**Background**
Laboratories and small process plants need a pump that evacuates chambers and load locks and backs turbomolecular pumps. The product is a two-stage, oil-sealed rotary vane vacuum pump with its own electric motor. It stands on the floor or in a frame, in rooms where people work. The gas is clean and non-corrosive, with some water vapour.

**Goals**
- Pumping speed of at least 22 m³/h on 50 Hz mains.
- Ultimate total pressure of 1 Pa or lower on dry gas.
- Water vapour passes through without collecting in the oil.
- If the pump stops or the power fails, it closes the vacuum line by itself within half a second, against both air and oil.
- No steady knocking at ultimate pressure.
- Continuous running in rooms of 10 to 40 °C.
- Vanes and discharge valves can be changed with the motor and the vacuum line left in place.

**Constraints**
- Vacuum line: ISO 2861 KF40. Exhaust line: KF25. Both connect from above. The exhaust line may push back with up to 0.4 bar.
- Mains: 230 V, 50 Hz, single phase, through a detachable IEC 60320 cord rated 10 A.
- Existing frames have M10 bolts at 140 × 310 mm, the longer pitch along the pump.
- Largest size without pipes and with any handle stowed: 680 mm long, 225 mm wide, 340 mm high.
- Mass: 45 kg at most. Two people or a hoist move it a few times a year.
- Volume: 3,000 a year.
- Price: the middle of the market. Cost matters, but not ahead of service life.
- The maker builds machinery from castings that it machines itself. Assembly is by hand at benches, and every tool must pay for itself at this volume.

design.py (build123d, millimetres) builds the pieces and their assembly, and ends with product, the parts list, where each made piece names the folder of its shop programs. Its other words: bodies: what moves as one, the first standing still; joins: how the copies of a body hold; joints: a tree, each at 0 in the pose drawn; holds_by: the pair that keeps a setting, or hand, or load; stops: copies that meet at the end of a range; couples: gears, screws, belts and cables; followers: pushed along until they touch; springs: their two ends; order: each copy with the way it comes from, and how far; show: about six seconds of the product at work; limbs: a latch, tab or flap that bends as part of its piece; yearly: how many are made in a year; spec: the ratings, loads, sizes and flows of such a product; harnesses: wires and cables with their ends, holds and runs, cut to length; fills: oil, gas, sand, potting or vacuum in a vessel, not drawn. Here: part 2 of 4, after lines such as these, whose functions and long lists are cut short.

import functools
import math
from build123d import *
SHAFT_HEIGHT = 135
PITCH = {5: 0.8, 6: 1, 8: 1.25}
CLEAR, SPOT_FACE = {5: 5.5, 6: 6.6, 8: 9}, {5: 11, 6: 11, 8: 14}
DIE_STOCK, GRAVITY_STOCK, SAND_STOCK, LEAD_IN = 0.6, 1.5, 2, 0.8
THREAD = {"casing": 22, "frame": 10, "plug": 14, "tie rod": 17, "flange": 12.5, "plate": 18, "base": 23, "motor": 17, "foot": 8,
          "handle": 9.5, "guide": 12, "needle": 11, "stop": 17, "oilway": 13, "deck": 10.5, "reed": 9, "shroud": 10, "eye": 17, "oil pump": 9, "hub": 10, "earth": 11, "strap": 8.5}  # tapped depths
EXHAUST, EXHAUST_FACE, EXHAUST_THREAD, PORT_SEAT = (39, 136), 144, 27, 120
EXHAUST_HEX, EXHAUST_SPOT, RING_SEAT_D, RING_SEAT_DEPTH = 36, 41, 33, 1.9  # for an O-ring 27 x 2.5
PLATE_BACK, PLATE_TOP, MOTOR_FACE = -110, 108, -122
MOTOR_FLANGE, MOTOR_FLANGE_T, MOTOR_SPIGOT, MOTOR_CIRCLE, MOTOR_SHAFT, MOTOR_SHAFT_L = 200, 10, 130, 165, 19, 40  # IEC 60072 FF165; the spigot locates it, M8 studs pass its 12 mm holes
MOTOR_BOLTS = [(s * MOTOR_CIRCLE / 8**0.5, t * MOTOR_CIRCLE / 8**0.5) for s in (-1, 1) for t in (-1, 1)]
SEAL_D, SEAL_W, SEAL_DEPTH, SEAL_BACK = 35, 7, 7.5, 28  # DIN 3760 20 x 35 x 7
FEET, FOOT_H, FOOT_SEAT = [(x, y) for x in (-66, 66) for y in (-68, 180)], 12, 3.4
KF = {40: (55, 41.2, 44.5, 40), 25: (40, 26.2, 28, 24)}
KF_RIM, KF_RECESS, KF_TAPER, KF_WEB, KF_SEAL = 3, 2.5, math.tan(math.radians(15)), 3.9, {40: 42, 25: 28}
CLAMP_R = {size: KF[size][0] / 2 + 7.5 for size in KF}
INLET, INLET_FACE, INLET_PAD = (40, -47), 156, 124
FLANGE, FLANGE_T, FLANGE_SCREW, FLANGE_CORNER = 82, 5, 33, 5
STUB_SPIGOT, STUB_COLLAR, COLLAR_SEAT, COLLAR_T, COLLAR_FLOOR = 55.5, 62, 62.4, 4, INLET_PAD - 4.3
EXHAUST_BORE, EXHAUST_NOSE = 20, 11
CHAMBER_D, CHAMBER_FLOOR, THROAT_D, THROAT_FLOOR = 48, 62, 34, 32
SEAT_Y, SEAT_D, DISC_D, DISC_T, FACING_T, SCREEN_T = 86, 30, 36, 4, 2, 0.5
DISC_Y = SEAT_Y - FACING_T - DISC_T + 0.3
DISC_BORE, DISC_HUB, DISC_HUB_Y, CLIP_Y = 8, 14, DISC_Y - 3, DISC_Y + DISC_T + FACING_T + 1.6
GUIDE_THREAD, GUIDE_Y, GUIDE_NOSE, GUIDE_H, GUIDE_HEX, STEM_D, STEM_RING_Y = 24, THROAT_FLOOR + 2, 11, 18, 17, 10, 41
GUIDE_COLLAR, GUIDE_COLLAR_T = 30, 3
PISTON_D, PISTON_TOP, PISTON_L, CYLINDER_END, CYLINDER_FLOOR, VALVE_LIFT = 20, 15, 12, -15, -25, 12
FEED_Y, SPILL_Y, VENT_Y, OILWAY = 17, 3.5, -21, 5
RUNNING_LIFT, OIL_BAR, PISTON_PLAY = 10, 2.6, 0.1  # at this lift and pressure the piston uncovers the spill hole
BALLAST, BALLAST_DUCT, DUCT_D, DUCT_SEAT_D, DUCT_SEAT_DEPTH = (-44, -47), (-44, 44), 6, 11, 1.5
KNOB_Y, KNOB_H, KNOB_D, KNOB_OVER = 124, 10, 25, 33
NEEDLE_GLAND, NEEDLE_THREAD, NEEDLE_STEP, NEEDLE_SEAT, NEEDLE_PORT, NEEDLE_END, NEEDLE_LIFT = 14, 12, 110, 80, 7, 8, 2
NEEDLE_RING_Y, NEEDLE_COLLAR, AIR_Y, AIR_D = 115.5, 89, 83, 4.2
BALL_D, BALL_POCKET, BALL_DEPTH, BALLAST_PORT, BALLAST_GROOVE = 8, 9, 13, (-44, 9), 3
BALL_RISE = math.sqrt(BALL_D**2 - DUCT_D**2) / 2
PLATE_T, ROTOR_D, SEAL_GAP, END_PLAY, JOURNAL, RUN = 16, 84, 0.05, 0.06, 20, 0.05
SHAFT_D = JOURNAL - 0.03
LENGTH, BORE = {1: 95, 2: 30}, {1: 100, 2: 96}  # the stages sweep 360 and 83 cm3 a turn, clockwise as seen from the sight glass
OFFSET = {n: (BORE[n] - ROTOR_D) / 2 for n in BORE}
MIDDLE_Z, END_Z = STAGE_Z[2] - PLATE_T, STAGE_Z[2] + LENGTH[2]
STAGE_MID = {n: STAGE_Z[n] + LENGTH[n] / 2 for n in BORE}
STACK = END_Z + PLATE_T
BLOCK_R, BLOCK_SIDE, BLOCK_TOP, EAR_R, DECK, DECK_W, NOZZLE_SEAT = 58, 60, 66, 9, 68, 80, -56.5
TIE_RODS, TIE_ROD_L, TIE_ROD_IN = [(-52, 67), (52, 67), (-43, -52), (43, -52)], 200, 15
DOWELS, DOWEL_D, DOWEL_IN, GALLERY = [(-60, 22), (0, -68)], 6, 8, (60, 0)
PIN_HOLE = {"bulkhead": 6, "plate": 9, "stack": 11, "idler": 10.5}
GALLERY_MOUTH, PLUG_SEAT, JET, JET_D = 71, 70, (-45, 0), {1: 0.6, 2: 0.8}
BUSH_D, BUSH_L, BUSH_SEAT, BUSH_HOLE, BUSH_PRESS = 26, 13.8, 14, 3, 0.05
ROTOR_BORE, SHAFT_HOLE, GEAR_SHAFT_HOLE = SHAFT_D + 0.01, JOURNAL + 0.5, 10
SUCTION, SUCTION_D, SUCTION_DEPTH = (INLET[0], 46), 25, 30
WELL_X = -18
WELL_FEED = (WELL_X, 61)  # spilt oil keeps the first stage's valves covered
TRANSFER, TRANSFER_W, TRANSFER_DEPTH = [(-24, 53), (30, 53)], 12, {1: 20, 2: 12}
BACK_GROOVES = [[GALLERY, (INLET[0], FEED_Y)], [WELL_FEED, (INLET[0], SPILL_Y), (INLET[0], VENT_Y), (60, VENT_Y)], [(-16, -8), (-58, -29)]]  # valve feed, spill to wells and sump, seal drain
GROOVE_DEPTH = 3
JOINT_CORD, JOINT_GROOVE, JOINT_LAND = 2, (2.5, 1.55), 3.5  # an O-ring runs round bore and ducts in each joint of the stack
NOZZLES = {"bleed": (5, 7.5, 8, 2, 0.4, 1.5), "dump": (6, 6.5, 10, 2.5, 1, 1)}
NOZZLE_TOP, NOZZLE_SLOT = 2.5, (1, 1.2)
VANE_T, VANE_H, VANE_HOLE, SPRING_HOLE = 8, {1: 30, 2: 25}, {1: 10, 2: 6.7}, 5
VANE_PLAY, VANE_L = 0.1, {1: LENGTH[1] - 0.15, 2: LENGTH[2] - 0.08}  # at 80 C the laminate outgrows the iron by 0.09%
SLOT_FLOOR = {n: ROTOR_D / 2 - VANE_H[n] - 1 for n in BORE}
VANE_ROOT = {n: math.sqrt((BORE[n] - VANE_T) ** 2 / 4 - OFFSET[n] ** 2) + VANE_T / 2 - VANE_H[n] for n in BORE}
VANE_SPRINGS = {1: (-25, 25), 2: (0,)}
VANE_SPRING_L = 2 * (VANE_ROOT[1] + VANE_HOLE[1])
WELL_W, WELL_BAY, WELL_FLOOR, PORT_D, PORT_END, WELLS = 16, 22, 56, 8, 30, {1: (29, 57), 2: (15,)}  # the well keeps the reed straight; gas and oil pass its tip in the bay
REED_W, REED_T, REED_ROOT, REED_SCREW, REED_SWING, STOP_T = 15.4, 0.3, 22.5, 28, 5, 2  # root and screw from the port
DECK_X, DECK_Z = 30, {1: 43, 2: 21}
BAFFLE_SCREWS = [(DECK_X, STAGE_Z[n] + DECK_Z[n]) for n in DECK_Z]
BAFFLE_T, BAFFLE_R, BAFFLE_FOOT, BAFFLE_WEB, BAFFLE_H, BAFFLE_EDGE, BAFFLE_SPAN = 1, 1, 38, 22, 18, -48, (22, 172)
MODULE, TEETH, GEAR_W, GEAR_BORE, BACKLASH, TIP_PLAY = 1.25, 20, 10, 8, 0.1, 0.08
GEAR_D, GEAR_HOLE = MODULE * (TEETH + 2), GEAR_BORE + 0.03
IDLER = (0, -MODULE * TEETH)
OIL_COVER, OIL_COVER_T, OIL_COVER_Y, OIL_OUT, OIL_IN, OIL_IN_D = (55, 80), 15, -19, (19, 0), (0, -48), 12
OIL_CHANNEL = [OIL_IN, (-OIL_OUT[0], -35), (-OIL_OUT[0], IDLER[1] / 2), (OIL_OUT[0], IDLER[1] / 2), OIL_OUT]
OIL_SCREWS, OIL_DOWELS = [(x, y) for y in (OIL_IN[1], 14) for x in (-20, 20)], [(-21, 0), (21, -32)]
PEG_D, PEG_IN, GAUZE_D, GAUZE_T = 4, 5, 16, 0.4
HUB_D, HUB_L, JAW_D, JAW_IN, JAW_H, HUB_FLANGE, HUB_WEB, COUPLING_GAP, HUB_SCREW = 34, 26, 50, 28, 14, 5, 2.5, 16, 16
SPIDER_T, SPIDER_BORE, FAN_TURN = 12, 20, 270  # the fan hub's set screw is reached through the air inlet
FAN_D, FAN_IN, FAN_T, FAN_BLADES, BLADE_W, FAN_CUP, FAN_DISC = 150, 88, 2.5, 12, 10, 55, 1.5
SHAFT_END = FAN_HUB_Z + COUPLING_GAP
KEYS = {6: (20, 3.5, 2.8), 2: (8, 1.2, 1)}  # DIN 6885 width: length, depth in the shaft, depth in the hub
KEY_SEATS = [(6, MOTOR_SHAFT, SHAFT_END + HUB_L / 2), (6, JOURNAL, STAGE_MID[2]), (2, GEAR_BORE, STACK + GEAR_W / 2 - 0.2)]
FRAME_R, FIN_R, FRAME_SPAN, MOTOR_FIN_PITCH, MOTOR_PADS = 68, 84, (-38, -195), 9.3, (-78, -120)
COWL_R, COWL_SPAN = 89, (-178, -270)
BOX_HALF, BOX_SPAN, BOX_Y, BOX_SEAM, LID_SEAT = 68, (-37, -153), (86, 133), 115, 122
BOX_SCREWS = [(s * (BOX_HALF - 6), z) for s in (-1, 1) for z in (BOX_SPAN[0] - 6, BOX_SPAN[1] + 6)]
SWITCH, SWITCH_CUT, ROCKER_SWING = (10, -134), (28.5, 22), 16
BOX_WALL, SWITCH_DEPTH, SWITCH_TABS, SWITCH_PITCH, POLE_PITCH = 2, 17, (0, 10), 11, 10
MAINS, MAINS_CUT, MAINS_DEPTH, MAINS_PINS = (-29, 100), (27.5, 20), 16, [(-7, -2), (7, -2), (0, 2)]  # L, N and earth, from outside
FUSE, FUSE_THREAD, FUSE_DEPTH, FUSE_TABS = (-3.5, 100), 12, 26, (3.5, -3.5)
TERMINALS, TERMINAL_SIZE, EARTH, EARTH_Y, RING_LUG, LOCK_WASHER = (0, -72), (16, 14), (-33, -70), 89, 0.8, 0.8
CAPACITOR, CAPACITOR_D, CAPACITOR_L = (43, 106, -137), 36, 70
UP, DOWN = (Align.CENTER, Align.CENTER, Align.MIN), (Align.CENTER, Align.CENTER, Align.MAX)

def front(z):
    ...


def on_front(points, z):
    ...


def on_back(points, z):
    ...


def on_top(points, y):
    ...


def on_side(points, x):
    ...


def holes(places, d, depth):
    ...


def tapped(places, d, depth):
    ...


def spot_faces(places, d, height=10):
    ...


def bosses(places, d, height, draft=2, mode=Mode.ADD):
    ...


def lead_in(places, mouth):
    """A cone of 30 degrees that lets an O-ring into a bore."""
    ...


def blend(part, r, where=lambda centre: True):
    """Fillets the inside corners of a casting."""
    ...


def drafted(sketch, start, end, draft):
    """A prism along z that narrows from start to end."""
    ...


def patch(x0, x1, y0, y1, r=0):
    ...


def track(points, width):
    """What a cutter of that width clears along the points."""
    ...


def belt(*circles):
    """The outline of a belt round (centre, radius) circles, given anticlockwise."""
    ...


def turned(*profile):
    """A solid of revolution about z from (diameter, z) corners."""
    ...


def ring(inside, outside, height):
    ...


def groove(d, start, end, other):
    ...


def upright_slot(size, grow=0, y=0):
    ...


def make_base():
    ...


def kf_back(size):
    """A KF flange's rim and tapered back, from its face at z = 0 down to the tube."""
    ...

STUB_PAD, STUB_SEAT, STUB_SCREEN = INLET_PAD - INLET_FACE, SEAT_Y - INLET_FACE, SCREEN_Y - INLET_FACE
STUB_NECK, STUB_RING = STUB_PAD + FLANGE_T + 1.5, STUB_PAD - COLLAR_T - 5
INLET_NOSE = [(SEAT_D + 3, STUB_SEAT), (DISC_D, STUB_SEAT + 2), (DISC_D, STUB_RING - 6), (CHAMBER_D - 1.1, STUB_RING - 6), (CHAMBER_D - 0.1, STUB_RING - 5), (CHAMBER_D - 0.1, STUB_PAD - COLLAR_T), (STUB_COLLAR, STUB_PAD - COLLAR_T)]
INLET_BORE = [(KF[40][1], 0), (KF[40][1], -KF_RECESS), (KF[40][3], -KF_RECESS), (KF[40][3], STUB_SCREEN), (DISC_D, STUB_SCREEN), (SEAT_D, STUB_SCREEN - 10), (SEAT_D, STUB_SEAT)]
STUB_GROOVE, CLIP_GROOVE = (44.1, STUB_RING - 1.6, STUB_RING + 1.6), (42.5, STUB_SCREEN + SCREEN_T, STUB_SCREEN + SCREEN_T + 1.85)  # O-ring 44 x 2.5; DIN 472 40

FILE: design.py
def make_inlet_stub():
    with BuildPart() as stub:  # ISO 2861 KF40
        add(turned(*kf_back(40), (KF[40][2], STUB_NECK), (STUB_SPIGOT, STUB_NECK), (STUB_SPIGOT, STUB_PAD), (STUB_COLLAR, STUB_PAD), *INLET_NOSE[::-1], *INLET_BORE[::-1]))
        groove(*STUB_GROOVE, CHAMBER_D)
        groove(*CLIP_GROOVE, SEAT_D)
    return stub.part


EXHAUST_PAD = PORT_SEAT - EXHAUST_FACE
EXHAUST_END = EXHAUST_PAD - EXHAUST_NOSE
EXHAUST_FOOT = [(EXHAUST_THREAD - 2, EXHAUST_END), (EXHAUST_THREAD, EXHAUST_END + 1), (EXHAUST_THREAD, EXHAUST_PAD), (KF[25][0], EXHAUST_PAD), (KF[25][0], EXHAUST_PAD + COLLAR_T + 1)]
EXHAUST_INSIDE = [(KF[25][1], 0), (KF[25][1], -KF_RECESS), (KF[25][3], -KF_RECESS), (KF[25][3], -14), (EXHAUST_BORE, -20), (EXHAUST_BORE, EXHAUST_END)]
EXHAUST_RELIEF = (EXHAUST_THREAD - 2.3, EXHAUST_PAD - 3, EXHAUST_PAD)


def make_exhaust_stub():
    with BuildPart() as stub:  # ISO 2861 KF25
        add(turned(*kf_back(25), (KF[25][2], EXHAUST_FOOT[-1][1]), *EXHAUST_FOOT[::-1], *EXHAUST_INSIDE[::-1]))
        groove(*EXHAUST_RELIEF, EXHAUST_THREAD + 1)
        with BuildSketch(front(EXHAUST_PAD)):  # spanner flats
            Circle(EXHAUST_HEX)
            RegularPolygon(EXHAUST_HEX / 2, 6, major_radius=False, rotation=30, mode=Mode.SUBTRACT)
        extrude(amount=COLLAR_T + 2, mode=Mode.SUBTRACT)
    return stub.part


def make_inlet_flange():
    with BuildPart() as flange:
        with BuildSketch() as plan:
            Rectangle(FLANGE, FLANGE)
            chamfer(plan.vertices(), FLANGE_CORNER)
            Circle(STUB_SPIGOT / 2 + 0.25, mode=Mode.SUBTRACT)
            with GridLocations(2 * FLANGE_SCREW, 2 * FLANGE_SCREW, 2, 2):
                Circle(CLEAR[5] / 2, mode=Mode.SUBTRACT)
        extrude(amount=FLANGE_T)
    return flange.part


PISTON_BOTTOM, PISTON_TAIL = PISTON_TOP - PISTON_L, CYLINDER_FLOOR + VALVE_LIFT
STEM_END, DISC_RING_Y = CLIP_Y + 3, DISC_Y + 1
STEM_SPIGOT = [(DISC_BORE - 1, STEM_END), (DISC_BORE - RUN, STEM_END - 0.8), (DISC_BORE - RUN, DISC_HUB_Y)]
PISTON_STEM = [(STEM_D - RUN, DISC_HUB_Y), (STEM_D - RUN, PISTON_TOP), (PISTON_D - PISTON_PLAY, PISTON_TOP), (PISTON_D - PISTON_PLAY, PISTON_BOTTOM)]
STEM_GROOVES = [(7.6, CLIP_Y, CLIP_Y + 0.9), (5.6, DISC_RING_Y - 1, DISC_RING_Y + 1), (7.4, STEM_RING_Y - 1, STEM_RING_Y + 1)]  # DIN 471 8, O-rings 5.5 x 1.5 and 7.5 x 1.5


def make_valve_piston():
    with BuildPart() as piston:
        add(turned((0, STEM_END), *STEM_SPIGOT, *PISTON_STEM, (STEM_D, PISTON_BOTTOM), (STEM_D, PISTON_TAIL), (0, PISTON_TAIL)))
        for cut in STEM_GROOVES:
            groove(*cut, STEM_D + 1)
    return piston.part


GUIDE_PROFILE = [(GUIDE_THREAD - 2, -GUIDE_NOSE), (GUIDE_THREAD, 1 - GUIDE_NOSE), (GUIDE_THREAD, 0), (GUIDE_COLLAR, 0), (GUIDE_COLLAR, GUIDE_COLLAR_T)]
GUIDE_RELIEF = (GUIDE_THREAD - 2.3, -3, 0)


def make_valve_guide():
    with BuildPart() as guide:
        add(turned((0, -GUIDE_NOSE), *GUIDE_PROFILE, (0, GUIDE_COLLAR_T)))
        groove(*GUIDE_RELIEF, GUIDE_THREAD + 1)
        with BuildSketch():
            RegularPolygon(GUIDE_HEX / 2, 6, major_radius=False)
        extrude(amount=GUIDE_H)
        Hole(STEM_D / 2)
        lead_in([Pos(0, 0, -GUIDE_NOSE)], STEM_D + LEAD_IN)
    return guide.part


DISC_PROFILE = [(DISC_HUB, DISC_HUB_Y - DISC_Y), (DISC_HUB, 0), (DISC_D, 0), (DISC_D, DISC_T)]


def make_valve_disc():
    with BuildPart() as disc:
        add(turned((DISC_BORE, DISC_PROFILE[0][1]), *DISC_PROFILE, (DISC_BORE, DISC_T)))
        lead_in([Pos(0, 0, DISC_PROFILE[0][1])], DISC_BORE + LEAD_IN)
    return disc.part


def make_valve_facing():
    return ring(DISC_BORE, DISC_D, FACING_T)


NEEDLE_TOP = KNOB_Y + KNOB_H - 2
NEEDLE_TIP = [(NEEDLE_PORT - 2, NEEDLE_SEAT - 2), (NEEDLE_PORT + 1, NEEDLE_SEAT + 1), (NEEDLE_PORT + 1, NEEDLE_COLLAR - 3), (10.6, NEEDLE_COLLAR - 3), (10.6, NEEDLE_STEP - 9), (NEEDLE_THREAD, NEEDLE_STEP - 8.3), (NEEDLE_THREAD, NEEDLE_STEP + 2), (NEEDLE_GLAND - 0.1, NEEDLE_STEP + 2), (NEEDLE_GLAND - 0.1, KNOB_Y)]
NEEDLE_HEAD = [(NEEDLE_END - 1, NEEDLE_TOP), (NEEDLE_END, NEEDLE_TOP - 0.5), (NEEDLE_END, KNOB_Y)]
NEEDLE_GROOVES = [(6.6, NEEDLE_COLLAR, NEEDLE_STEP - 10), (10.4, NEEDLE_STEP, NEEDLE_STEP + 2), (10.8, NEEDLE_RING_Y - 1.3, NEEDLE_RING_Y + 1.3)]  # stop screw, thread relief, O-ring 11 x 2


def make_ballast_needle():
    with BuildPart() as needle:
        add(turned((0, NEEDLE_TIP[0][1]), *NEEDLE_TIP, *NEEDLE_HEAD[::-1], (0, NEEDLE_TOP)))
        for cut in NEEDLE_GROOVES:
            groove(*cut, NEEDLE_GLAND + 1)
    return needle.part


def make_ballast_knob():
    with BuildPart() as knob:
        with BuildSketch():
            Circle(KNOB_D / 2)
            with PolarLocations(0, 2, angular_range=180):
                RectangleRounded(KNOB_OVER, 4, 1.2)
        extrude(amount=KNOB_H, taper=2)
        fillet(knob.edges().group_by(Axis.Z)[-1], 0.8)
        add(turned((NEEDLE_END + 5, 0), (KNOB_D - 4.5, 0), (KNOB_D - 5.1, KNOB_H - 2), (NEEDLE_END + 5.4, KNOB_H - 2)), mode=Mode.SUBTRACT)
        blend(knob, 0.8)
        spot_faces([Pos()], NEEDLE_END - 0.08, NEEDLE_TOP - KNOB_Y)  # pressed on the needle's knurl
    return knob.part


def is_corner(sketch, vertex):
    a, b = [edge % end for edge in sketch.edges() for end in (0, 1) if (edge @ end - Vector(vertex)).length < 1e-4]
    return a.cross(b).length > 0.05


@functools.cache
def block_casting(stage=0):
    """The casting of a stator or, with no stage, of all three plates; it parts at half its length."""
    length, top = (LENGTH[stage], DECK + SAND_STOCK + 0.5) if stage else (PLATE_T, BLOCK_TOP)
    with BuildSketch() as section:
        with Locations((0, -OFFSET[1])):
            Circle(BLOCK_R)
            Rectangle(2 * BLOCK_R, top + OFFSET[1], align=(Align.CENTER, Align.MIN))
        add(patch(0, BLOCK_SIDE, 0, top))
        with Locations(*TIE_RODS, *DOWELS, (GALLERY_MOUTH - EAR_R, 0)):
            Circle(EAR_R)
        fillet([v for v in section.vertices() if is_corner(section, v)], 3)
    with BuildPart() as block:
        add(drafted(section.sketch, length / 2, length + SAND_STOCK, 1.1))
        if stage:
            bosses([Pos(0, -OFFSET[stage], length / 2)], BORE[stage] - 6, length, -1.5, Mode.SUBTRACT)
        mirror(about=front(length / 2))
    return block.part


def block(stage=0):
    length = LENGTH.get(stage, PLATE_T)
    with BuildPart(mode=Mode.PRIVATE) as piece:
        add(block_casting(stage))
        extrude(patch(-80, 80, -80, 80), length, mode=Mode.INTERSECT)
        extrude(patch(-DECK_W / 2, DECK_W / 2, DECK, 80), length, mode=Mode.SUBTRACT)
        holes(on_front(TIE_RODS, length), CLEAR[8], length)
    return piece.part


def oilway(x):
    """A plugged hole from a plate's edge to the groove round its bush."""
    mouth = on_side([(0, PLATE_T / 2)], x)
    spot_faces(mouth, SPOT_FACE[6])
    holes(mouth, OILWAY, abs(x))
    holes(mouth, 6, THREAD["oilway"])


def joint_loop(suction, grow=0):
    """What a joint's O-ring encloses: the bore, with the suction duct or with the transfer and ballast ducts."""
    ducts = [(SUCTION, SUCTION_D)] if suction else [(TRANSFER[1], TRANSFER_W), (TRANSFER[0], TRANSFER_W), (BALLAST_DUCT, BALL_POCKET)]
    return belt(*[(centre, (d + grow) / 2 + JOINT_LAND) for centre, d in [((0, -OFFSET[1]), BORE[1]), *ducts]])


def joint_groove(z, suction=False):
    width, depth = JOINT_GROOVE
    extrude(Pos(0, 0, z) * (joint_loop(suction, width) - joint_loop(suction, -width)), depth, both=True, mode=Mode.SUBTRACT)


def bearing_plate(last=False):
    """The bush is pressed against a shoulder; in the last plate this is the face that the oil gears run on."""
    with BuildPart(mode=Mode.PRIVATE) as plate:
        add(block())
        Hole((GEAR_SHAFT_HOLE if last else SHAFT_HOLE) / 2)
        holes(on_back([(0, 0)], 0) if last else on_front([(0, 0)], PLATE_T), BUSH_D, BUSH_SEAT)
        holes(on_back(DOWELS, 0), DOWEL_D, PIN_HOLE["stack"] if last else PLATE_T)
        oilway(PLUG_SEAT)
    return plate.part


def make_inner_plate():
    with BuildPart() as plate:
        add(bearing_plate())
        holes(on_front([GALLERY, BALLAST_DUCT, WELL_FEED], PLATE_T), DUCT_D, PLATE_T)
        holes(on_front([SUCTION], PLATE_T), SUCTION_D, PLATE_T)
        joint_groove(PLATE_T, suction=True)
        for points in BACK_GROOVES:
            extrude(track(points, OILWAY), GROOVE_DEPTH, mode=Mode.SUBTRACT)
    return plate.part


def make_middle_plate():
    with BuildPart() as plate:
        add(bearing_plate())
        holes(on_front([GALLERY], PLATE_T), DUCT_D, PLATE_T)
        extrude(track(TRANSFER, TRANSFER_W), PLATE_T, mode=Mode.SUBTRACT)
        holes(on_back([BALLAST_DUCT], 0), BALL_POCKET, BALL_DEPTH)
        holes(on_front([BALLAST_DUCT], PLATE_T), BALLAST_GROOVE, PLATE_T)
        extrude(Pos(0, 0, PLATE_T) * track([BALLAST_DUCT, BALLAST_PORT], BALLAST_GROOVE), -BALLAST_GROOVE / 2, mode=Mode.SUBTRACT)
        joint_groove(0)
        joint_groove(PLATE_T)
        oilway(NOZZLE_SEAT)
        holes(on_back([JET], 0), JET_D[1], PLATE_T / 2)  # the jets meter oil into each stage once a vane has shut its inlet
        holes(on_front([JET], PLATE_T), JET_D[2], PLATE_T / 2)
        bleed = on_side([(BALLAST_DUCT[1], PLATE_T / 2)], NOZZLE_SEAT)
        spot_faces(bleed, SPOT_FACE[5])
        holes(bleed, 5, BALLAST_DUCT[0] - NOZZLE_SEAT)
    return plate.part


def make_end_plate():
    with BuildPart() as plate:
        add(bearing_plate(last=True))
        joint_groove(0)
        holes(on_back([GALLERY], 0), DUCT_D, PLATE_T / 2 + 1)
        holes(on_front([OIL_OUT], PLATE_T), OILWAY, PLATE_T / 2)
        holes(on_front([IDLER], PLATE_T), GEAR_BORE, PIN_HOLE["idler"])
        holes(on_front(OIL_DOWELS, PLATE_T), PEG_D, PEG_IN)
        tapped(on_front(OIL_SCREWS, PLATE_T), 5, THREAD["oil pump"])
    return plate.part


def port_line(stage, duct):
    centre = Vector(0, -OFFSET[stage])
    return [centre + (Vector(duct) - centre).normalized() * (BORE[stage] / 2 - 4), duct]


def port(stage, duct, width):
    """A notch from the bore to a duct."""
    return track(port_line(stage, duct), width)


def well(z):
    return track([(WELL_X, z), (WELL_X + REED_SCREW, z)], WELL_W)


def stator(stage):
    length = LENGTH[stage]
    with BuildPart(mode=Mode.PRIVATE) as piece:
        add(block(stage))
        holes([Pos(0, -OFFSET[stage], length)], BORE[stage], length)
        holes(on_front([GALLERY], length), DUCT_D, length)
        for z in WELLS[stage]:
            extrude(Plane.XZ.offset(-DECK) * well(z), DECK - WELL_FLOOR, mode=Mode.SUBTRACT)
            holes(on_top([(WELL_X, z)], DECK), WELL_BAY, DECK - WELL_FLOOR)
            holes(on_top([(WELL_X, z)], WELL_FLOOR), PORT_D, WELL_FLOOR - PORT_END)
            tapped(on_top([(WELL_X + REED_SCREW, z)], WELL_FLOOR), 5, THREAD["reed"])
        tapped(on_top([(DECK_X, DECK_Z[stage])], DECK), 5, THREAD["deck"])
    return piece.part


def make_first_stator():
    with BuildPart() as piece:
        add(stator(1))
        holes(on_front([BALLAST_DUCT], LENGTH[1]), DUCT_D, LENGTH[1])
        holes(on_back([WELL_FEED], 0), DUCT_D, WELLS[1][-1])
        holes(on_front(DOWELS, LENGTH[1]) + on_back(DOWELS, 0), DOWEL_D, PIN_HOLE["stack"])
        extrude(port(1, SUCTION, SUCTION_D), SUCTION_DEPTH, mode=Mode.SUBTRACT)
        extrude(Pos(0, 0, LENGTH[1]) * port(1, TRANSFER[0], TRANSFER_W), -TRANSFER_DEPTH[1], mode=Mode.SUBTRACT)
    return piece.part


def make_second_stator():
    with BuildPart() as piece:
        add(stator(2))
        holes(on_front(DOWELS, LENGTH[2]), DOWEL_D, LENGTH[2])
        extrude(port(2, TRANSFER[1], TRANSFER_W), TRANSFER_DEPTH[2], mode=Mode.SUBTRACT)
    return piece.part


BUSH_PROFILE = [(BUSH_D - 0.6, BUSH_L), (BUSH_D + BUSH_PRESS, BUSH_L - 1), (BUSH_D + BUSH_PRESS, 0)]
BUSH_GROOVE = (BUSH_D - 1.5, BUSH_L / 2 - 2, BUSH_L / 2 + 2)


def make_bush():
    with BuildPart() as bush:
        add(turned((JOURNAL, BUSH_L), *BUSH_PROFILE, (JOURNAL, 0)))
        groove(*BUSH_GROOVE, BUSH_D + 1)
        holes(on_side([(0, BUSH_L / 2)], -BUSH_D / 2), BUSH_HOLE, 5)  # on the side that the gas load leaves open
    return bush.part


def rotor_body(stage):
    with BuildPart(mode=Mode.PRIVATE) as body:
        Cylinder(ROTOR_D / 2 - SEAL_GAP, LENGTH[stage] - END_PLAY)
        with PolarLocations(SLOT_FLOOR[stage], 2):
            Box(ROTOR_D, VANE_T, LENGTH[stage], align=(Align.MIN, Align.CENTER, Align.CENTER), mode=Mode.SUBTRACT)
    return body.part


def keyway(width, bore, length):
    Box(width, bore / 2 + KEYS[width][2], 2 * length, align=(Align.CENTER, Align.MIN, Align.CENTER), mode=Mode.SUBTRACT)


def key_place(width, d, z):
    return Pos(0, d / 2 - KEYS[width][1], z) * Rot(-90, 0, 90)


SHAFT_STEP, SHAFT_TIP = SHAFT_END + HUB_L, STACK + GEAR_W - 0.3
DRIVE_END = [(MOTOR_SHAFT - 2, SHAFT_END), (MOTOR_SHAFT - 0.02, SHAFT_END + 1), (MOTOR_SHAFT - 0.02, SHAFT_STEP), (SHAFT_D, SHAFT_STEP + 1.5)]
GEAR_END = [(GEAR_BORE - 0.02, SHAFT_TIP), (GEAR_BORE - 0.02, STACK - 2.5), (SHAFT_D - 1, STACK - 2.5), (SHAFT_D, STACK - 4)]
SPRINGS_Z = [STAGE_MID[n] + z for n in VANE_SPRINGS for z in VANE_SPRINGS[n]]


def make_rotor_shaft():
    with BuildPart() as shaft:
        add(turned((0, SHAFT_END), *DRIVE_END, *GEAR_END[::-1], (0, SHAFT_TIP)))
        add(Pos(0, 0, STAGE_MID[1]) * rotor_body(1))
        holes(on_side([(0, z) for z in SPRINGS_Z], 20), SPRING_HOLE, 40)
        for seat in KEY_SEATS:
            add(key_place(*seat) * make_key(seat[0]), mode=Mode.SUBTRACT)
    return shaft.part


def make_second_rotor():
    with BuildPart() as rotor:
        add(rotor_body(2))
        Hole(ROTOR_BORE / 2)
        keyway(6, JOURNAL, LENGTH[2])
        holes(on_side([(0, 0)], 20), SPRING_HOLE, 40)
    return rotor.part


def vane(stage):
    """Root at z = 0, tip up, length along x."""
    height = VANE_H[stage]
    with BuildPart() as piece:
        with BuildSketch(Plane.YZ):
            SlotOverall(2 * height, VANE_T, rotation=90)
            Rectangle(VANE_T - VANE_PLAY, height, align=(Align.CENTER, Align.MIN), mode=Mode.INTERSECT)
        extrude(amount=VANE_L[stage] / 2, both=True)
        holes(on_back([(x, 0) for x in VANE_SPRINGS[stage]], 0), SPRING_HOLE, VANE_HOLE[stage])
    return piece.part


def make_first_vane():
    return vane(1)


def make_second_vane():
    return vane(2)


# wire, outside, active coils, free length, fitted length
COILS = {"vane": (0.7, 4.7, 36, 72, VANE_SPRING_L), "piston": (1.4, 16, 7, 48, PISTON_BOTTOM - CYLINDER_FLOOR),
         "check": (0.3, 6, 5, 9.5, BALL_DEPTH - BALL_RISE - 2.95)}


def coil(name):
    wire, outside, _, _, fitted = COILS[name]
    return ring(outside - 2 * wire, outside, fitted)


def make_vane_spring():
    return coil("vane")


def make_piston_spring():
    return coil("piston")


def make_check_spring():
    return coil("check")


def reed_blank(thickness):
    with BuildPart() as blank:
        extrude(track([(0, 0), (REED_SCREW, 0)], REED_W), thickness)
        with Locations((REED_SCREW, 0, thickness)):
            Hole(CLEAR[5] / 2)
    return blank.part


def make_discharge_valve():
    return reed_blank(REED_T)


def make_valve_stop():
    heel, tongue = reed_blank(STOP_T).split(Plane.YZ.offset(REED_ROOT), Keep.BOTH)
    with BuildPart() as stop:
        add(heel)
        add(tongue.rotate(Axis((REED_ROOT, 0, 0), (0, 1, 0)), REED_SWING))
    return stop.part


def make_baffle():
    web, t = BAFFLE_WEB, BAFFLE_T
    with BuildPart() as baffle:
        with BuildSketch(Plane.XZ.offset(BAFFLE_SPAN[0])) as section:
            Polygon((web - t, 0), (BAFFLE_FOOT, 0), (BAFFLE_FOOT, t), (web, t), (web, BAFFLE_H), (BAFFLE_EDGE, BAFFLE_H), (BAFFLE_EDGE, BAFFLE_H - t), (web - t, BAFFLE_H - t), align=None)
            for corner, r in (((web, t), BAFFLE_R), ((web - t, BAFFLE_H - t), BAFFLE_R), ((web - t, 0), BAFFLE_R + t), ((web, BAFFLE_H), BAFFLE_R + t)):
                fillet(section.vertices().sort_by_distance((*corner, 0))[0], r)
        extrude(amount=BAFFLE_SPAN[1] - BAFFLE_SPAN[0])
        holes(on_front([(x, -z) for x, z in BAFFLE_SCREWS], t), CLEAR[5], t)
    return baffle.part


def make_oil_gear():
    pitch_r = MODULE * TEETH / 2
    base, root, tip = pitch_r * math.cos(math.radians(20)), pitch_r - 1.25 * MODULE, GEAR_D / 2 - TIP_PLAY

    def involute(r):
        angle = math.acos(min(base / r, 1))
        return math.tan(angle) - angle

    def flank(r, side):
        angle = side * ((math.pi * MODULE / 2 - BACKLASH) / (2 * pitch_r) + involute(pitch_r) - involute(r))
        return r * math.cos(angle), r * math.sin(angle)

    with BuildSketch() as tooth:
        with BuildLine():
            for side in (-1, 1):
                Line(flank(root - 0.5, side), flank(base, side))
                ThreePointArc(flank(base, side), flank(pitch_r, side), flank(tip, side))
            ThreePointArc(flank(tip, -1), (tip, 0), flank(tip, 1))
            Line(flank(root - 0.5, -1), flank(root - 0.5, 1))
        make_face()
    with BuildPart() as gear:
        with BuildSketch():
            Circle(root)
            with PolarLocations(0, TEETH, 90):
                add(tooth.sketch)
        extrude(amount=GEAR_W - END_PLAY, dir=(0, 0, 1))
        Hole(GEAR_HOLE / 2)
        keyway(2, GEAR_BORE, GEAR_W)  # the idler's serves as an oil groove
    return gear.part


def make_oil_pump_cover():
    with BuildPart() as cover:
        with Locations((0, OIL_COVER_Y)):
            Box(*OIL_COVER, OIL_COVER_T, align=UP)
        holes(on_back([(0, 0), IDLER], 0), GEAR_D, GEAR_W)
        extrude(track(OIL_CHANNEL, DUCT_D), DUCT_D, mode=Mode.SUBTRACT)
        holes(on_back([OIL_IN], 0), OIL_IN_D, OIL_COVER_T)
        holes(on_front([OIL_IN], OIL_COVER_T), GAUZE_D + 0.25, GAUZE_T)
        holes(on_back(OIL_SCREWS, 0), CLEAR[5], OIL_COVER_T)
        holes(on_back(OIL_DOWELS, 0), PEG_D, PEG_IN + 1)
    return cover.part


def make_oil_strainer():
    with BuildPart() as strainer:  # holds the gauze in its recess
        with BuildSketch():
            RectangleRounded(OIL_COVER[0] - 2, OIL_IN_D + 8, 4)
            Circle(OIL_IN_D / 2, mode=Mode.SUBTRACT)
            with Locations(*[(x, 0) for x, _ in OIL_SCREWS[:2]]):
                Circle(CLEAR[5] / 2, mode=Mode.SUBTRACT)
        extrude(amount=SCREEN_T)
    return strainer.part


def nozzle_form(name):
    """A nozzle's outside and its thread relief."""
    d, length, head, *_ = NOZZLES[name]
    return [(d - 1, -length), (d, 0.5 - length), (d, 0), (head, 0), (head, NOZZLE_TOP)], (d - PITCH[d] - 0.3, -1.6, 0)


def nozzle(name):
    (d, length, head, bore, orifice, land), (profile, relief) = NOZZLES[name], nozzle_form(name)
    with BuildPart() as piece:
        add(turned((orifice, -length), *profile, (orifice, NOZZLE_TOP)))
        groove(*relief, d + 1)
        holes([Pos(0, 0, NOZZLE_TOP)], bore, NOZZLE_TOP + length - land)
        with Locations((0, 0, NOZZLE_TOP)):
            Box(head + 2, *NOZZLE_SLOT, align=DOWN, mode=Mode.SUBTRACT)
    return piece.part


def make_bleed_nozzle():
    return nozzle("bleed")


def make_dump_nozzle():
    return nozzle("dump")


def sectors(count, start, inside, outside):
    """Wedges of 30 degrees, for jaws and spider."""
    with BuildSketch(mode=Mode.PRIVATE) as sketch:
        with PolarLocations(0, count, start):
            Polygon((0, 0), (outside, -outside * math.tan(math.pi / 12)), (outside, outside * math.tan(math.pi / 12)), align=None)
        Circle(outside / 2, mode=Mode.INTERSECT)
        Circle(inside / 2, mode=Mode.SUBTRACT)
    return sketch.sketch


def hub_casting(fan):
    """The jaws stand on z = 0; the die parts behind the flange, or behind the disc of the radial fan."""
    with BuildPart() as hub:
        if fan:
            bosses([Pos(0, 0, FAN_DISC)], FAN_D, FAN_T, 3)
            bosses(on_back([(0, 0)], FAN_DISC), FAN_CUP + 6, FAN_DISC + HUB_FLANGE)
            bosses([Pos()], FAN_CUP, FAN_DISC + FAN_T, -8, Mode.SUBTRACT)
            blade = drafted(patch(FAN_IN / 2, FAN_D / 2 - 0.5, -FAN_T / 2, FAN_T / 2), FAN_DISC, FAN_DISC - BLADE_W, 2)
            with PolarLocations(0, FAN_BLADES):
                add(blade)
        else:
            bosses([Pos(0, 0, -HUB_FLANGE)], JAW_D + 1, HUB_FLANGE)
        bosses(on_back([(0, 0)], -HUB_FLANGE), HUB_D + 0.8, HUB_L - HUB_FLANGE)
        first_jaw = 0 if fan else 90
        add(drafted(sectors(3, first_jaw, JAW_IN, JAW_D), 0, JAW_H, 1))
        chamfer(hub.edges().group_by(Axis.Z)[-1], 1)
        bosses(on_back([(0, 0)], 0), MOTOR_SHAFT - 0.6, HUB_L - HUB_WEB, 1.5, Mode.SUBTRACT)
        bosses([Pos(0, 0, -HUB_FLANGE) * place for place in PolarLocations(JAW_D / 2 - 5, 3, first_jaw)], 4.6, JAW_H - 2, 3, Mode.SUBTRACT)
    return hub.part


def coupling_hub(fan):
    with BuildPart() as hub:
        add(hub_casting(fan))
        Hole(MOTOR_SHAFT / 2)
        keyway(6, MOTOR_SHAFT, HUB_L)
        holes(on_side([(0, -HUB_SCREW)], HUB_D / 2 + 0.5), 5, THREAD["hub"])
    return hub.part


def make_fan_hub():
    return coupling_hub(True)


def make_pump_hub():
    return coupling_hub(False)


def make_spider():
    with BuildPart() as spider:
        with BuildSketch():
            add(sectors(6, 0, JAW_IN - 4, JAW_D))
            Circle(JAW_IN / 2 - 0.5)
            Circle(SPIDER_BORE / 2, mode=Mode.SUBTRACT)
        extrude(amount=SPIDER_T)
    return spider.part


# Bought parts
def socket(across, top, depth):
    with BuildSketch(front(top), mode=Mode.PRIVATE) as hexagon:
        RegularPolygon(across / 2, 6, major_radius=False)
    extrude(hexagon.sketch, -depth, mode=Mode.SUBTRACT)


def shank(d, length):
    return [(0, -length), (d - 1.2, -length), (d, 0.6 - length)]


def make_cap_screw(d, length):
    head, across = {5: (8.5, 4), 6: (10, 5), 8: (13, 6)}[d]
    with BuildPart() as screw:
        add(turned(*shank(d, length), (d, 0), (head, 0), (head, 0.9 * d), (0.9 * head, d), (0, d)))
        socket(across, d, 0.55 * d)
    return screw.part


def make_frame_screw():
    with BuildPart() as screw:
        add(turned(*shank(5, 16), (5, -3.1), (11.2, 0), (0, 0)))
        socket(3, 0, 2.2)
    return screw.part


def make_button_screw():
    with BuildPart() as screw:
        add(turned(*shank(6, 6), (6, 0), (10.5, 0), (10.5, 0.5), (9.5, 1.3), (4.8, 3.3), (0, 3.3)))
        socket(4, 3.3, 2.1)
    return screw.part


def make_set_screw(d, length):
    with BuildPart() as screw:
        add(turned(*shank(d, length), (d, 0), (0, 0)))
        socket(d / 2, 0, 2.3)
    return screw.part


def make_stud(length):
    return turned(*shank(8, length), (8, 0), (0, 0))


def make_nut():
    across, height, flange = 13, 8, 17.9
    with BuildPart() as nut:
        with BuildSketch():
            RegularPolygon(across / 2, 6, major_radius=False)
        extrude(amount=height)
        add(turned((8, 0), (across + 3, 0), (across + 3, height - 1), (across - 0.2, height), (8, height)), mode=Mode.INTERSECT)
        add(turned((8, 0), (flange, 0), (flange, 1.2), (across - 1, 2.5), (8, 2.5)))
    return nut.part


def make_pin(d, length):
    return turned((0, 0), (0.8 * d, 0), (d, 0.1 * d), (d, length - 0.1 * d), (0.8 * d, length), (0, length))


def make_key(width):
    with BuildPart(mode=Mode.PRIVATE) as key:
        with BuildSketch():
            SlotOverall(KEYS[width][0], width)
        extrude(amount=width)
    return key.part


def make_o_ring(bore, cord):
    with BuildPart() as o_ring:
        Torus((bore + cord) / 2, cord / 2)
    return o_ring.part


def make_laid_ring(loop, cord):
    """An O-ring as it lies in a groove that isn't round."""
    path = loop.face().outer_wire()
    with BuildPart() as o_ring:
        with BuildSketch(Plane(path @ 0, x_dir=(0, 0, 1), z_dir=path % 0)):
            Circle(cord / 2)
        sweep(path=path)
    return o_ring.part


def make_gauze(across, rim, thickness, mesh, wire):
    pitch = mesh + wire
    places = [place for place in GridLocations(pitch, pitch, int(across / pitch), int(across / pitch)) if place.position.length < across / 2 - rim]
    return Solid.extrude(Face(Wire.make_circle(across / 2), [place * Wire.make_rect(mesh, mesh) for place in places]), (0, 0, thickness))


def make_ball():
    with BuildPart() as ball:
        Sphere(BALL_D / 2)
    return ball.part


def make_screw_plug():
    with BuildPart() as plug:
        add(turned((0, -12), (14, -12), (16, -11), (16, -2.25), (13.6, -2.25), (13.6, 0), (21, 0), (21, 2.5), (20, 3), (0, 3)))
        socket(8, 3, 7.5)
    return plug.part


def make_shaft_seal():
    return turned((34, 0), (SEAL_D, 0.7), (SEAL_D, 6.3), (34, SEAL_W), (31, SEAL_W), (31, 2), (24.2, 2), (24.2, 4), (25.6, 4.6), (24.2, 6.6), (23.2, 6.6), (SHAFT_D, 5), (22.9, 2), (23, 0))


def make_circlip():
    with BuildPart() as clip:
        with BuildSketch():
            Circle(CLIP_GROOVE[0] / 2)
            with Locations((0, 0.8)):
                Circle(18.2, mode=Mode.SUBTRACT)
            with Locations((-5, 16.5), (5, 16.5)):
                Circle(3)
                Circle(1.25, mode=Mode.SUBTRACT)
            Rectangle(4.4, 30, align=(Align.CENTER, Align.MIN), mode=Mode.SUBTRACT)
        extrude(amount=1.75)
    return clip.part


def make_disc_circlip():
    with BuildPart() as clip:
        with BuildSketch():
            with Locations((0, -0.3)):
                Circle(5)
            add(patch(-3.3, 3.3, 0, 6.9, 1))
            with Locations((-2.1, 5.4), (2.1, 5.4)):
                Circle(0.6, mode=Mode.SUBTRACT)
            Circle(STEM_GROOVES[0][0] / 2, mode=Mode.SUBTRACT)
            Rectangle(1.8, 8, align=(Align.CENTER, Align.MIN), mode=Mode.SUBTRACT)
        extrude(amount=0.8)
    return clip.part


def make_foot_washer():
    return turned((5.3, -FOOT_SEAT), (12.6, -FOOT_SEAT), (12.6, 1 - FOOT_SEAT), (5.3, 1 - FOOT_SEAT))


def make_foot():
    with BuildPart() as foot:
        add(turned((5.3, 0), (25, 0), (21, -FOOT_H), (11, -FOOT_H), (11, -FOOT_SEAT), (5.3, -FOOT_SEAT)))
        fillet(foot.edges().group_by(Axis.Z)[0].sort_by(SortBy.LENGTH)[-1], 1.25)
        add(make_foot_washer(), mode=Mode.SUBTRACT)
    return foot.part


def make_centring_ring(size):
    lip, bore, web = KF[size][1] - 0.2, KF[size][3], KF_SEAL[size]
    return turned((bore, -4), (lip, -4), (lip, -KF_WEB / 2), (web, -KF_WEB / 2), (web, KF_WEB / 2), (lip, KF_WEB / 2), (lip, 4), (bore, 4))


def make_blank(size):
    edge = [(d, -z) for d, z in kf_back(size)]
    return turned((0, KF_RECESS), (KF[size][1], KF_RECESS), (KF[size][1], 0), *edge, (edge[-1][0], edge[-1][1] + 0.5), (0, edge[-1][1] + 0.5))


def make_clamp_half(size):
    rim, bore, r = KF[size][0], KF[size][0] - 8, CLAMP_R[size]
    mouth, root = 4.97 + 4 * KF_TAPER, 4.97 - 2 * KF_TAPER
    with BuildPart() as half:
        Cylinder(r, 16)
        fillet(half.edges().filter_by(GeomType.CIRCLE), 2)
        extrude(patch(-r - 17, -r + 5, -9, 9, 2), 7.5, both=True)  # lug
        extrude(patch(r - 5, r + 8, -11, 11, 4), 7.5, both=True)  # hinge
        add(turned((0, -9), (bore, -9), (bore, -mouth), (rim + 4, -root), (rim + 4, root), (bore, mouth), (bore, 9), (0, 9)), mode=Mode.SUBTRACT)
        extrude(patch(-r - 20, -r - 4.8, -10, 10), 3.2, both=True, mode=Mode.SUBTRACT)
        extrude(patch(r - 1, r + 9, -20, 20), 2.5, both=True, mode=Mode.SUBTRACT)
        with Locations(*on_front([(r + 3, 6)], 7.5), *on_back([(r + 3, 6)], -7.5)):
            Cylinder(2, 0.8, align=UP)
        split(bisect_by=Plane((0, 1, 0), z_dir=(0, 1, 0)))
    return half.part


def make_clamp_link():
    with BuildPart() as link:
        extrude(upright_slot((20, 8)), 2.5, both=True)
    return link.part


def make_clamp_bolt():
    with BuildPart() as bolt:
        add(turned((0, -13), (10, -13), (10, -9), (6, -9), (6, 9), (13, 9), (13, 11), (11, 12), (9, 21), (6, 21), (6, 27), (0, 27)))
        with BuildSketch(Plane.XZ) as wings:
            Polygon((4, 12), (12, 19), (13, 30), (7.5, 30), (4, 20), align=None)
            mirror(about=Plane.YZ)
        extrude(wings.sketch, 1.7, both=True)
    return bolt.part

def make_motor_frame():
    z0, z1 = FRAME_SPAN
    with BuildPart() as frame:
        with BuildSketch(front(z0)):
            with PolarLocations(0, 2, angular_range=180), GridLocations(0, MOTOR_FIN_PITCH, 1, 9):
                Rectangle(2 * FIN_R, 2.2)
            Circle(FIN_R, mode=Mode.INTERSECT)
            Circle(FRAME_R)
        extrude(amount=z1 - z0)
        add(turned((0, -2), (MOTOR_SPIGOT - 10, -2), (MOTOR_SPIGOT - 10, 3.5), (MOTOR_SPIGOT - 0.02, 3.5), (MOTOR_SPIGOT - 0.02, 0), (MOTOR_FLANGE, 0), (MOTOR_FLANGE, -MOTOR_FLANGE_T), (116, -MOTOR_FLANGE_T), (116, z0 + 12), (2 * FRAME_R + 6, z0 + 7), (2 * FRAME_R + 6, z0), (0, z0)))
        with Locations((0, 0, -MOTOR_FLANGE_T)), PolarLocations(FRAME_R - 2, 4):  # ribs behind the flange
            Box(22, 5, -z0 - MOTOR_FLANGE_T, align=DOWN)
        with Locations((0, 0, z0 + 8)), PolarLocations(FRAME_R + 4, 4, 45):  # ears for the through bolts
            Cylinder(7, 22, align=DOWN)
        for z in MOTOR_PADS:  # pads for feet
            with Locations((0, 0, z)):
                with GridLocations(104, 104, 2, 2):
                    Box(28, 21, 18)
                with GridLocations(88, 118, 2, 2):
                    Box(20, 22, 18)
            pads = on_side([(-52, z), (52, z)], 67) + on_side([(-52, z), (52, z)], -67)
            with Locations(*pads):
                Cylinder(7.5, 2, align=DOWN)
            holes(pads, 8, 12)
        with Locations((0, 0, MOTOR_PADS[0] + 16)), GridLocations(100, 100, 2, 2):  # earth pads
            Box(22, 17, 15)
        holes(on_side([(50, MOTOR_PADS[0] + 17)], 61) + on_side([(50, MOTOR_PADS[0] + 17)], -61), 4, 8)
        rivets = on_side([(0, -68), (0, -146)], -FIN_R) + on_side([(0, -68), (0, -146)], FIN_R)
        with Locations(*rivets):
            Cylinder(3.5, 18, align=DOWN)
        holes(rivets, 3, 5)
        extrude(Pos(0, 0, BOX_SPAN[0] - 8) * patch(-40, 40, 54, BOX_Y[0]), -70)  # seat of the terminal box
        bosses(on_top([EARTH], BOX_Y[0]), 11, EARTH_Y - BOX_Y[0])
        tapped(on_top([EARTH], EARTH_Y), 5, THREAD["earth"])
        with BuildPart():  # end shield under the cowl
            add(cowl_form(3))
            with Locations((0, 0, z1)):
                Cylinder(FIN_R, 4, align=DOWN, mode=Mode.INTERSECT)
            holes([Pos(0, 0, z1) * place for place in PolarLocations(FRAME_R + 8, 24)], 12, 4)
        holes(on_front(MOTOR_BOLTS, 0), 12, MOTOR_FLANGE_T)
        Hole(MOTOR_SHAFT / 2 + 0.1)
    return frame.part


def cowl_form(inset):
    with BuildPart(mode=Mode.PRIVATE) as form:
        with Locations((0, 0, COWL_SPAN[0])):
            Cylinder(COWL_R - inset, COWL_SPAN[0] - COWL_SPAN[1] - inset, align=DOWN)
        fillet(form.edges().group_by(Axis.Z)[0], 22 - inset)
        with BuildSketch(front(COWL_SPAN[0])):
            with GridLocations(172, 156, 2, 2):
                RectangleRounded(60 + 2 * inset, 60 + 2 * inset, 7 + inset)
        extrude(amount=-100, mode=Mode.SUBTRACT)
    return form.part


def make_motor_cowl():
    with BuildPart() as cowl:
        add(cowl_form(0))
        add(cowl_form(1.2), mode=Mode.SUBTRACT)
        with BuildSketch(front(COWL_SPAN[1])):  # grille
            with Locations(*[(x, y) for x in range(-54, 55, 12) for y in range(-54, 55, 12) if math.hypot(x, y) < 57]):
                Rectangle(8, 8)
        extrude(amount=2, mode=Mode.SUBTRACT)
        with Locations((0, 0, COWL_SPAN[0] - 10)), PolarLocations(FIN_R, 3, angular_range=270), Locations(Rot(0, 90, 0)):
            add(turned((0, 0), (4, 0), (4, 4.5), (8, 4.5), (8, 6.5), (5, 8), (0, 8)))
    return cowl.part


def box_form(inset):
    (z0, z1), (y0, y1) = BOX_SPAN, BOX_Y
    with BuildPart(mode=Mode.PRIVATE) as form:
        with BuildSketch(front(z0 - inset)) as section:
            add(patch(inset - BOX_HALF, BOX_HALF - inset, y0 + inset, y1 - inset))
            fillet(section.vertices().group_by(Axis.Y)[0], 25 - inset)
        extrude(amount=z1 - z0 + 2 * inset)
        fillet([*form.edges().group_by(Axis.Z)[0], *form.edges().group_by(Axis.Z)[-1], *form.edges().filter_by(Axis.Z).group_by(Axis.Y)[-1]], 3 - inset)
        with BuildSketch(Plane.XZ.offset(-y1)):
            with Locations(*[(s * BOX_HALF, z) for s in (-1, 1) for z in BOX_SPAN]):
                RectangleRounded(23 + 2 * inset, 23 + 2 * inset, 5 + inset)
        extrude(amount=y1 - (y0 if inset else LID_SEAT), mode=Mode.SUBTRACT)
    return form.part


def box_shell(keep):
    with BuildPart(mode=Mode.PRIVATE) as shell:
        add(box_form(0))
        with BuildSketch(Plane.XZ.offset(-BOX_SEAM)):  # the rims of box and lid
            add(patch(-BOX_HALF - 1.2, BOX_HALF + 1.2, BOX_SPAN[1] - 1.2, BOX_SPAN[0] + 1.2, 4.2))
        extrude(amount=2, both=True)
        split(bisect_by=Plane.XZ.offset(-BOX_SEAM), keep=keep)
        add(box_form(BOX_WALL), mode=Mode.SUBTRACT)
    return shell.part


def make_terminal_box():
    with BuildPart() as box:
        add(box_shell(Keep.TOP))
        holes(on_top(BOX_SCREWS, BOX_SEAM), 2.7, 11)
        holes(on_top([EARTH], EARTH_Y), 12, 4)
        with Locations(*on_back([(38, 101)], BOX_SPAN[1])):  # capped cable gland
            add(turned((0, 0), (22, 0), (22, 9), (19, 13), (14, 14), (0, 14)))
        with Locations((*MAINS, BOX_SPAN[1])):
            Box(*MAINS_CUT, 2 * BOX_WALL, mode=Mode.SUBTRACT)
        holes(on_back([FUSE], BOX_SPAN[1]), FUSE_THREAD + 0.3, BOX_WALL)
    return box.part


def make_terminal_lid():
    with BuildPart() as lid:
        add(box_shell(Keep.BOTTOM))
        holes(on_top(BOX_SCREWS, LID_SEAT), 3.8, 8)
        with Locations(*on_top([SWITCH], BOX_Y[1])):
            Box(*SWITCH_CUT, 2 * BOX_WALL, mode=Mode.SUBTRACT)
    return lid.part


def make_lid_screw():
    with BuildPart() as screw:
        add(turned((0, -16), (3.5, -13), (3.5, 0), (6.6, 0), (6.6, 1.7), (4.5, 2.9), (0, 2.9)))
        with Locations((0, 0, 2.9)), PolarLocations(0, 2, angular_range=180):
            Box(3.8, 0.9, 1.6, align=DOWN, mode=Mode.SUBTRACT)
    return screw.part


def snap_in(cut, rim, depth, tabs):
    """Rim, body, catches and 6.3 mm tabs of a part that snaps into the terminal box."""
    with BuildPart(mode=Mode.PRIVATE) as body:
        Box(cut[0] + 3, cut[1] + 3, rim, align=UP)
        Box(cut[0] - 0.3, cut[1] - 0.3, depth, align=DOWN)
        with BuildSketch(Plane.XZ):
            Polygon((0, -9), (cut[0] / 2 - 0.2, -9), (cut[0] / 2 + 0.5, -BOX_WALL), (0, -BOX_WALL), align=None)
            mirror(about=Plane.YZ)
        extrude(amount=4, both=True)
        with Locations(*on_front(tabs, -depth)):
            Box(0.8, 6.3, 8, align=DOWN)
    return body.part


def make_mains_socket():
    with BuildPart() as inlet:  # IEC 60320 C14
        add(snap_in(MAINS_CUT, 3, MAINS_DEPTH, MAINS_PINS))
        with BuildSketch(front(3)):
            Polygon((-12.3, -8.3), (12.3, -8.3), (12.3, 3.3), (7.3, 8.3), (-7.3, 8.3), (-12.3, 3.3), align=None)
        extrude(amount=-16.5, mode=Mode.SUBTRACT)
        with Locations(*on_front(MAINS_PINS, -13.5)):
            Box(2, 4, 15, align=UP)
    return inlet.part


def make_fuse_holder():
    with BuildPart() as holder:
        add(turned((0, -FUSE_DEPTH), (10.5, -FUSE_DEPTH), (10.5, -9), (FUSE_THREAD, -9), (FUSE_THREAD, 0), (15, 0), (15, 3), (8, 3), (8, -5), (5.4, -5), (5.4, -17), (0, -17)))
        with Locations(*[(x, 0, -FUSE_DEPTH) for x in FUSE_TABS]):
            Box(0.8, 4.8, 8, align=DOWN)
    return holder.part


def make_fuse_nut():
    with BuildPart() as nut:
        with BuildSketch(front(-BOX_WALL)):
            RegularPolygon(7.5, 6, major_radius=False, rotation=30)
            Circle(FUSE_THREAD / 2, mode=Mode.SUBTRACT)
        extrude(amount=-4)
    return nut.part


def make_fuse_cap():
    with BuildPart() as cap:
        add(turned((0, 3), (5.4, 3), (5.4, -3), (8, -3), (8, 3), (13, 3), (12, 9), (0, 9)))
        with Locations((0, 0, 9)):
            Box(9, 1.2, 2, align=DOWN, mode=Mode.SUBTRACT)
    return cap.part


def make_switch():
    with BuildPart() as switch:
        add(snap_in(SWITCH_CUT, 2, SWITCH_DEPTH, [(x, s * SWITCH_PITCH / 2) for x in SWITCH_TABS for s in (-1, 1)]))
        Box(26, 20, 10, mode=Mode.SUBTRACT)
    return switch.part


def make_rocker():
    with BuildPart() as rocker:
        with BuildSketch(Plane.XZ):
            Polygon((0, 3.5), (-12, 5), (-12, -2), (12, -2), (12, 5), align=None, rotation=ROCKER_SWING / 2)
        extrude(amount=10, both=True)
    return rocker.part


def make_switch_boot():
    with BuildPart() as boot:
        Box(SWITCH_CUT[0] + 4.6, SWITCH_CUT[1] + 4.6, 10, align=UP)
        fillet(boot.edges().filter_by_position(Axis.Z, 1, 12), 1.5)
        Box(SWITCH_CUT[0] + 2.7, SWITCH_CUT[1] + 2.7, 9, align=UP, mode=Mode.SUBTRACT)
    return boot.part


def make_terminal_block():
    with BuildPart() as strip:
        Box(4 * POLE_PITCH, *TERMINAL_SIZE, align=UP)
        with Locations((0, 0, TERMINAL_SIZE[1] / 2)), GridLocations(POLE_PITCH, 0, 4, 1):
            Cylinder(2, TERMINAL_SIZE[0], rotation=(90, 0, 0), mode=Mode.SUBTRACT)
            Cylinder(2.5, TERMINAL_SIZE[1], align=UP, mode=Mode.SUBTRACT)
    return strip.part


def make_capacitor():
    with BuildPart() as capacitor:
        Cylinder(CAPACITOR_D / 2, CAPACITOR_L, align=UP)
    return capacitor.part


def make_rating_plate():
    with BuildPart() as plate:
        with BuildSketch():
            RectangleRounded(92, 40, 2)
        extrude(amount=0.5)
        with Locations((-39, 0), (39, 0)):
            Cylinder(2.5, 1.5, align=UP)
    return plate.part


def make_motor_shaft():
    with BuildPart() as shaft:
        add(turned((0, MOTOR_SHAFT_L), (MOTOR_SHAFT - 2, MOTOR_SHAFT_L), (MOTOR_SHAFT, MOTOR_SHAFT_L - 1), (MOTOR_SHAFT, COWL_SPAN[1] + 20), (0, COWL_SPAN[1] + 20)))
        add(key_place(6, MOTOR_SHAFT, MOTOR_SHAFT_L - HUB_L / 2) * make_key(6))
        with Locations((0, 0, COWL_SPAN[1] + 40)):
            Cylinder(16, 25)
            with PolarLocations(38, 7):
                Box(50, 3, 25)
    return shaft.part


PUMP = Pos(0, 0, SHAFT_HEIGHT) * Rot(90, 0, 0)
MOTOR = PUMP * Pos(0, 0, MOTOR_FACE)
ON_LID = MOTOR * on_top([SWITCH], BOX_Y[1])[0]
AT_MAINS, AT_FUSE = (MOTOR * Pos(*point, BOX_SPAN[1]) * Rot(0, 180, 0) for point in (MAINS, FUSE))


def at(z, point=(0, 0)):
    return PUMP * Pos(*point, z)


def above(point, y):
    return PUMP * on_top([point], y)[0]


def copies(places, piece):
    return [PUMP * place * piece for place in places]


def vane_places(stage):
    return [Pos(0, 0, STAGE_MID[stage]) * Rot(0, 0, a) * Pos(VANE_ROOT[stage], 0, 0) * Rot(0, 90, 0) for a in (0, 180)]


PLATES_Z = (0, MIDDLE_Z, END_Z)
INLET_JOINT, EXHAUST_JOINT = above(INLET, INLET_FACE + KF_WEB / 2), above(EXHAUST, EXHAUST_FACE + KF_WEB / 2)

if __name__ == "__main__":
    assembly = Compound(children=[
        Location() * make_base(),  # Base-1
        *[Pos(x, y, FOOT_H) * make_foot() for x, y in FEET],  # Foot
        *[Pos(x, y, FOOT_H) * make_foot_washer() for x, y in FEET],  # Foot washer
        *[place * make_cap_screw(5, 10) for place in on_back(FEET, FOOT_H - FOOT_SEAT)],  # Foot screw
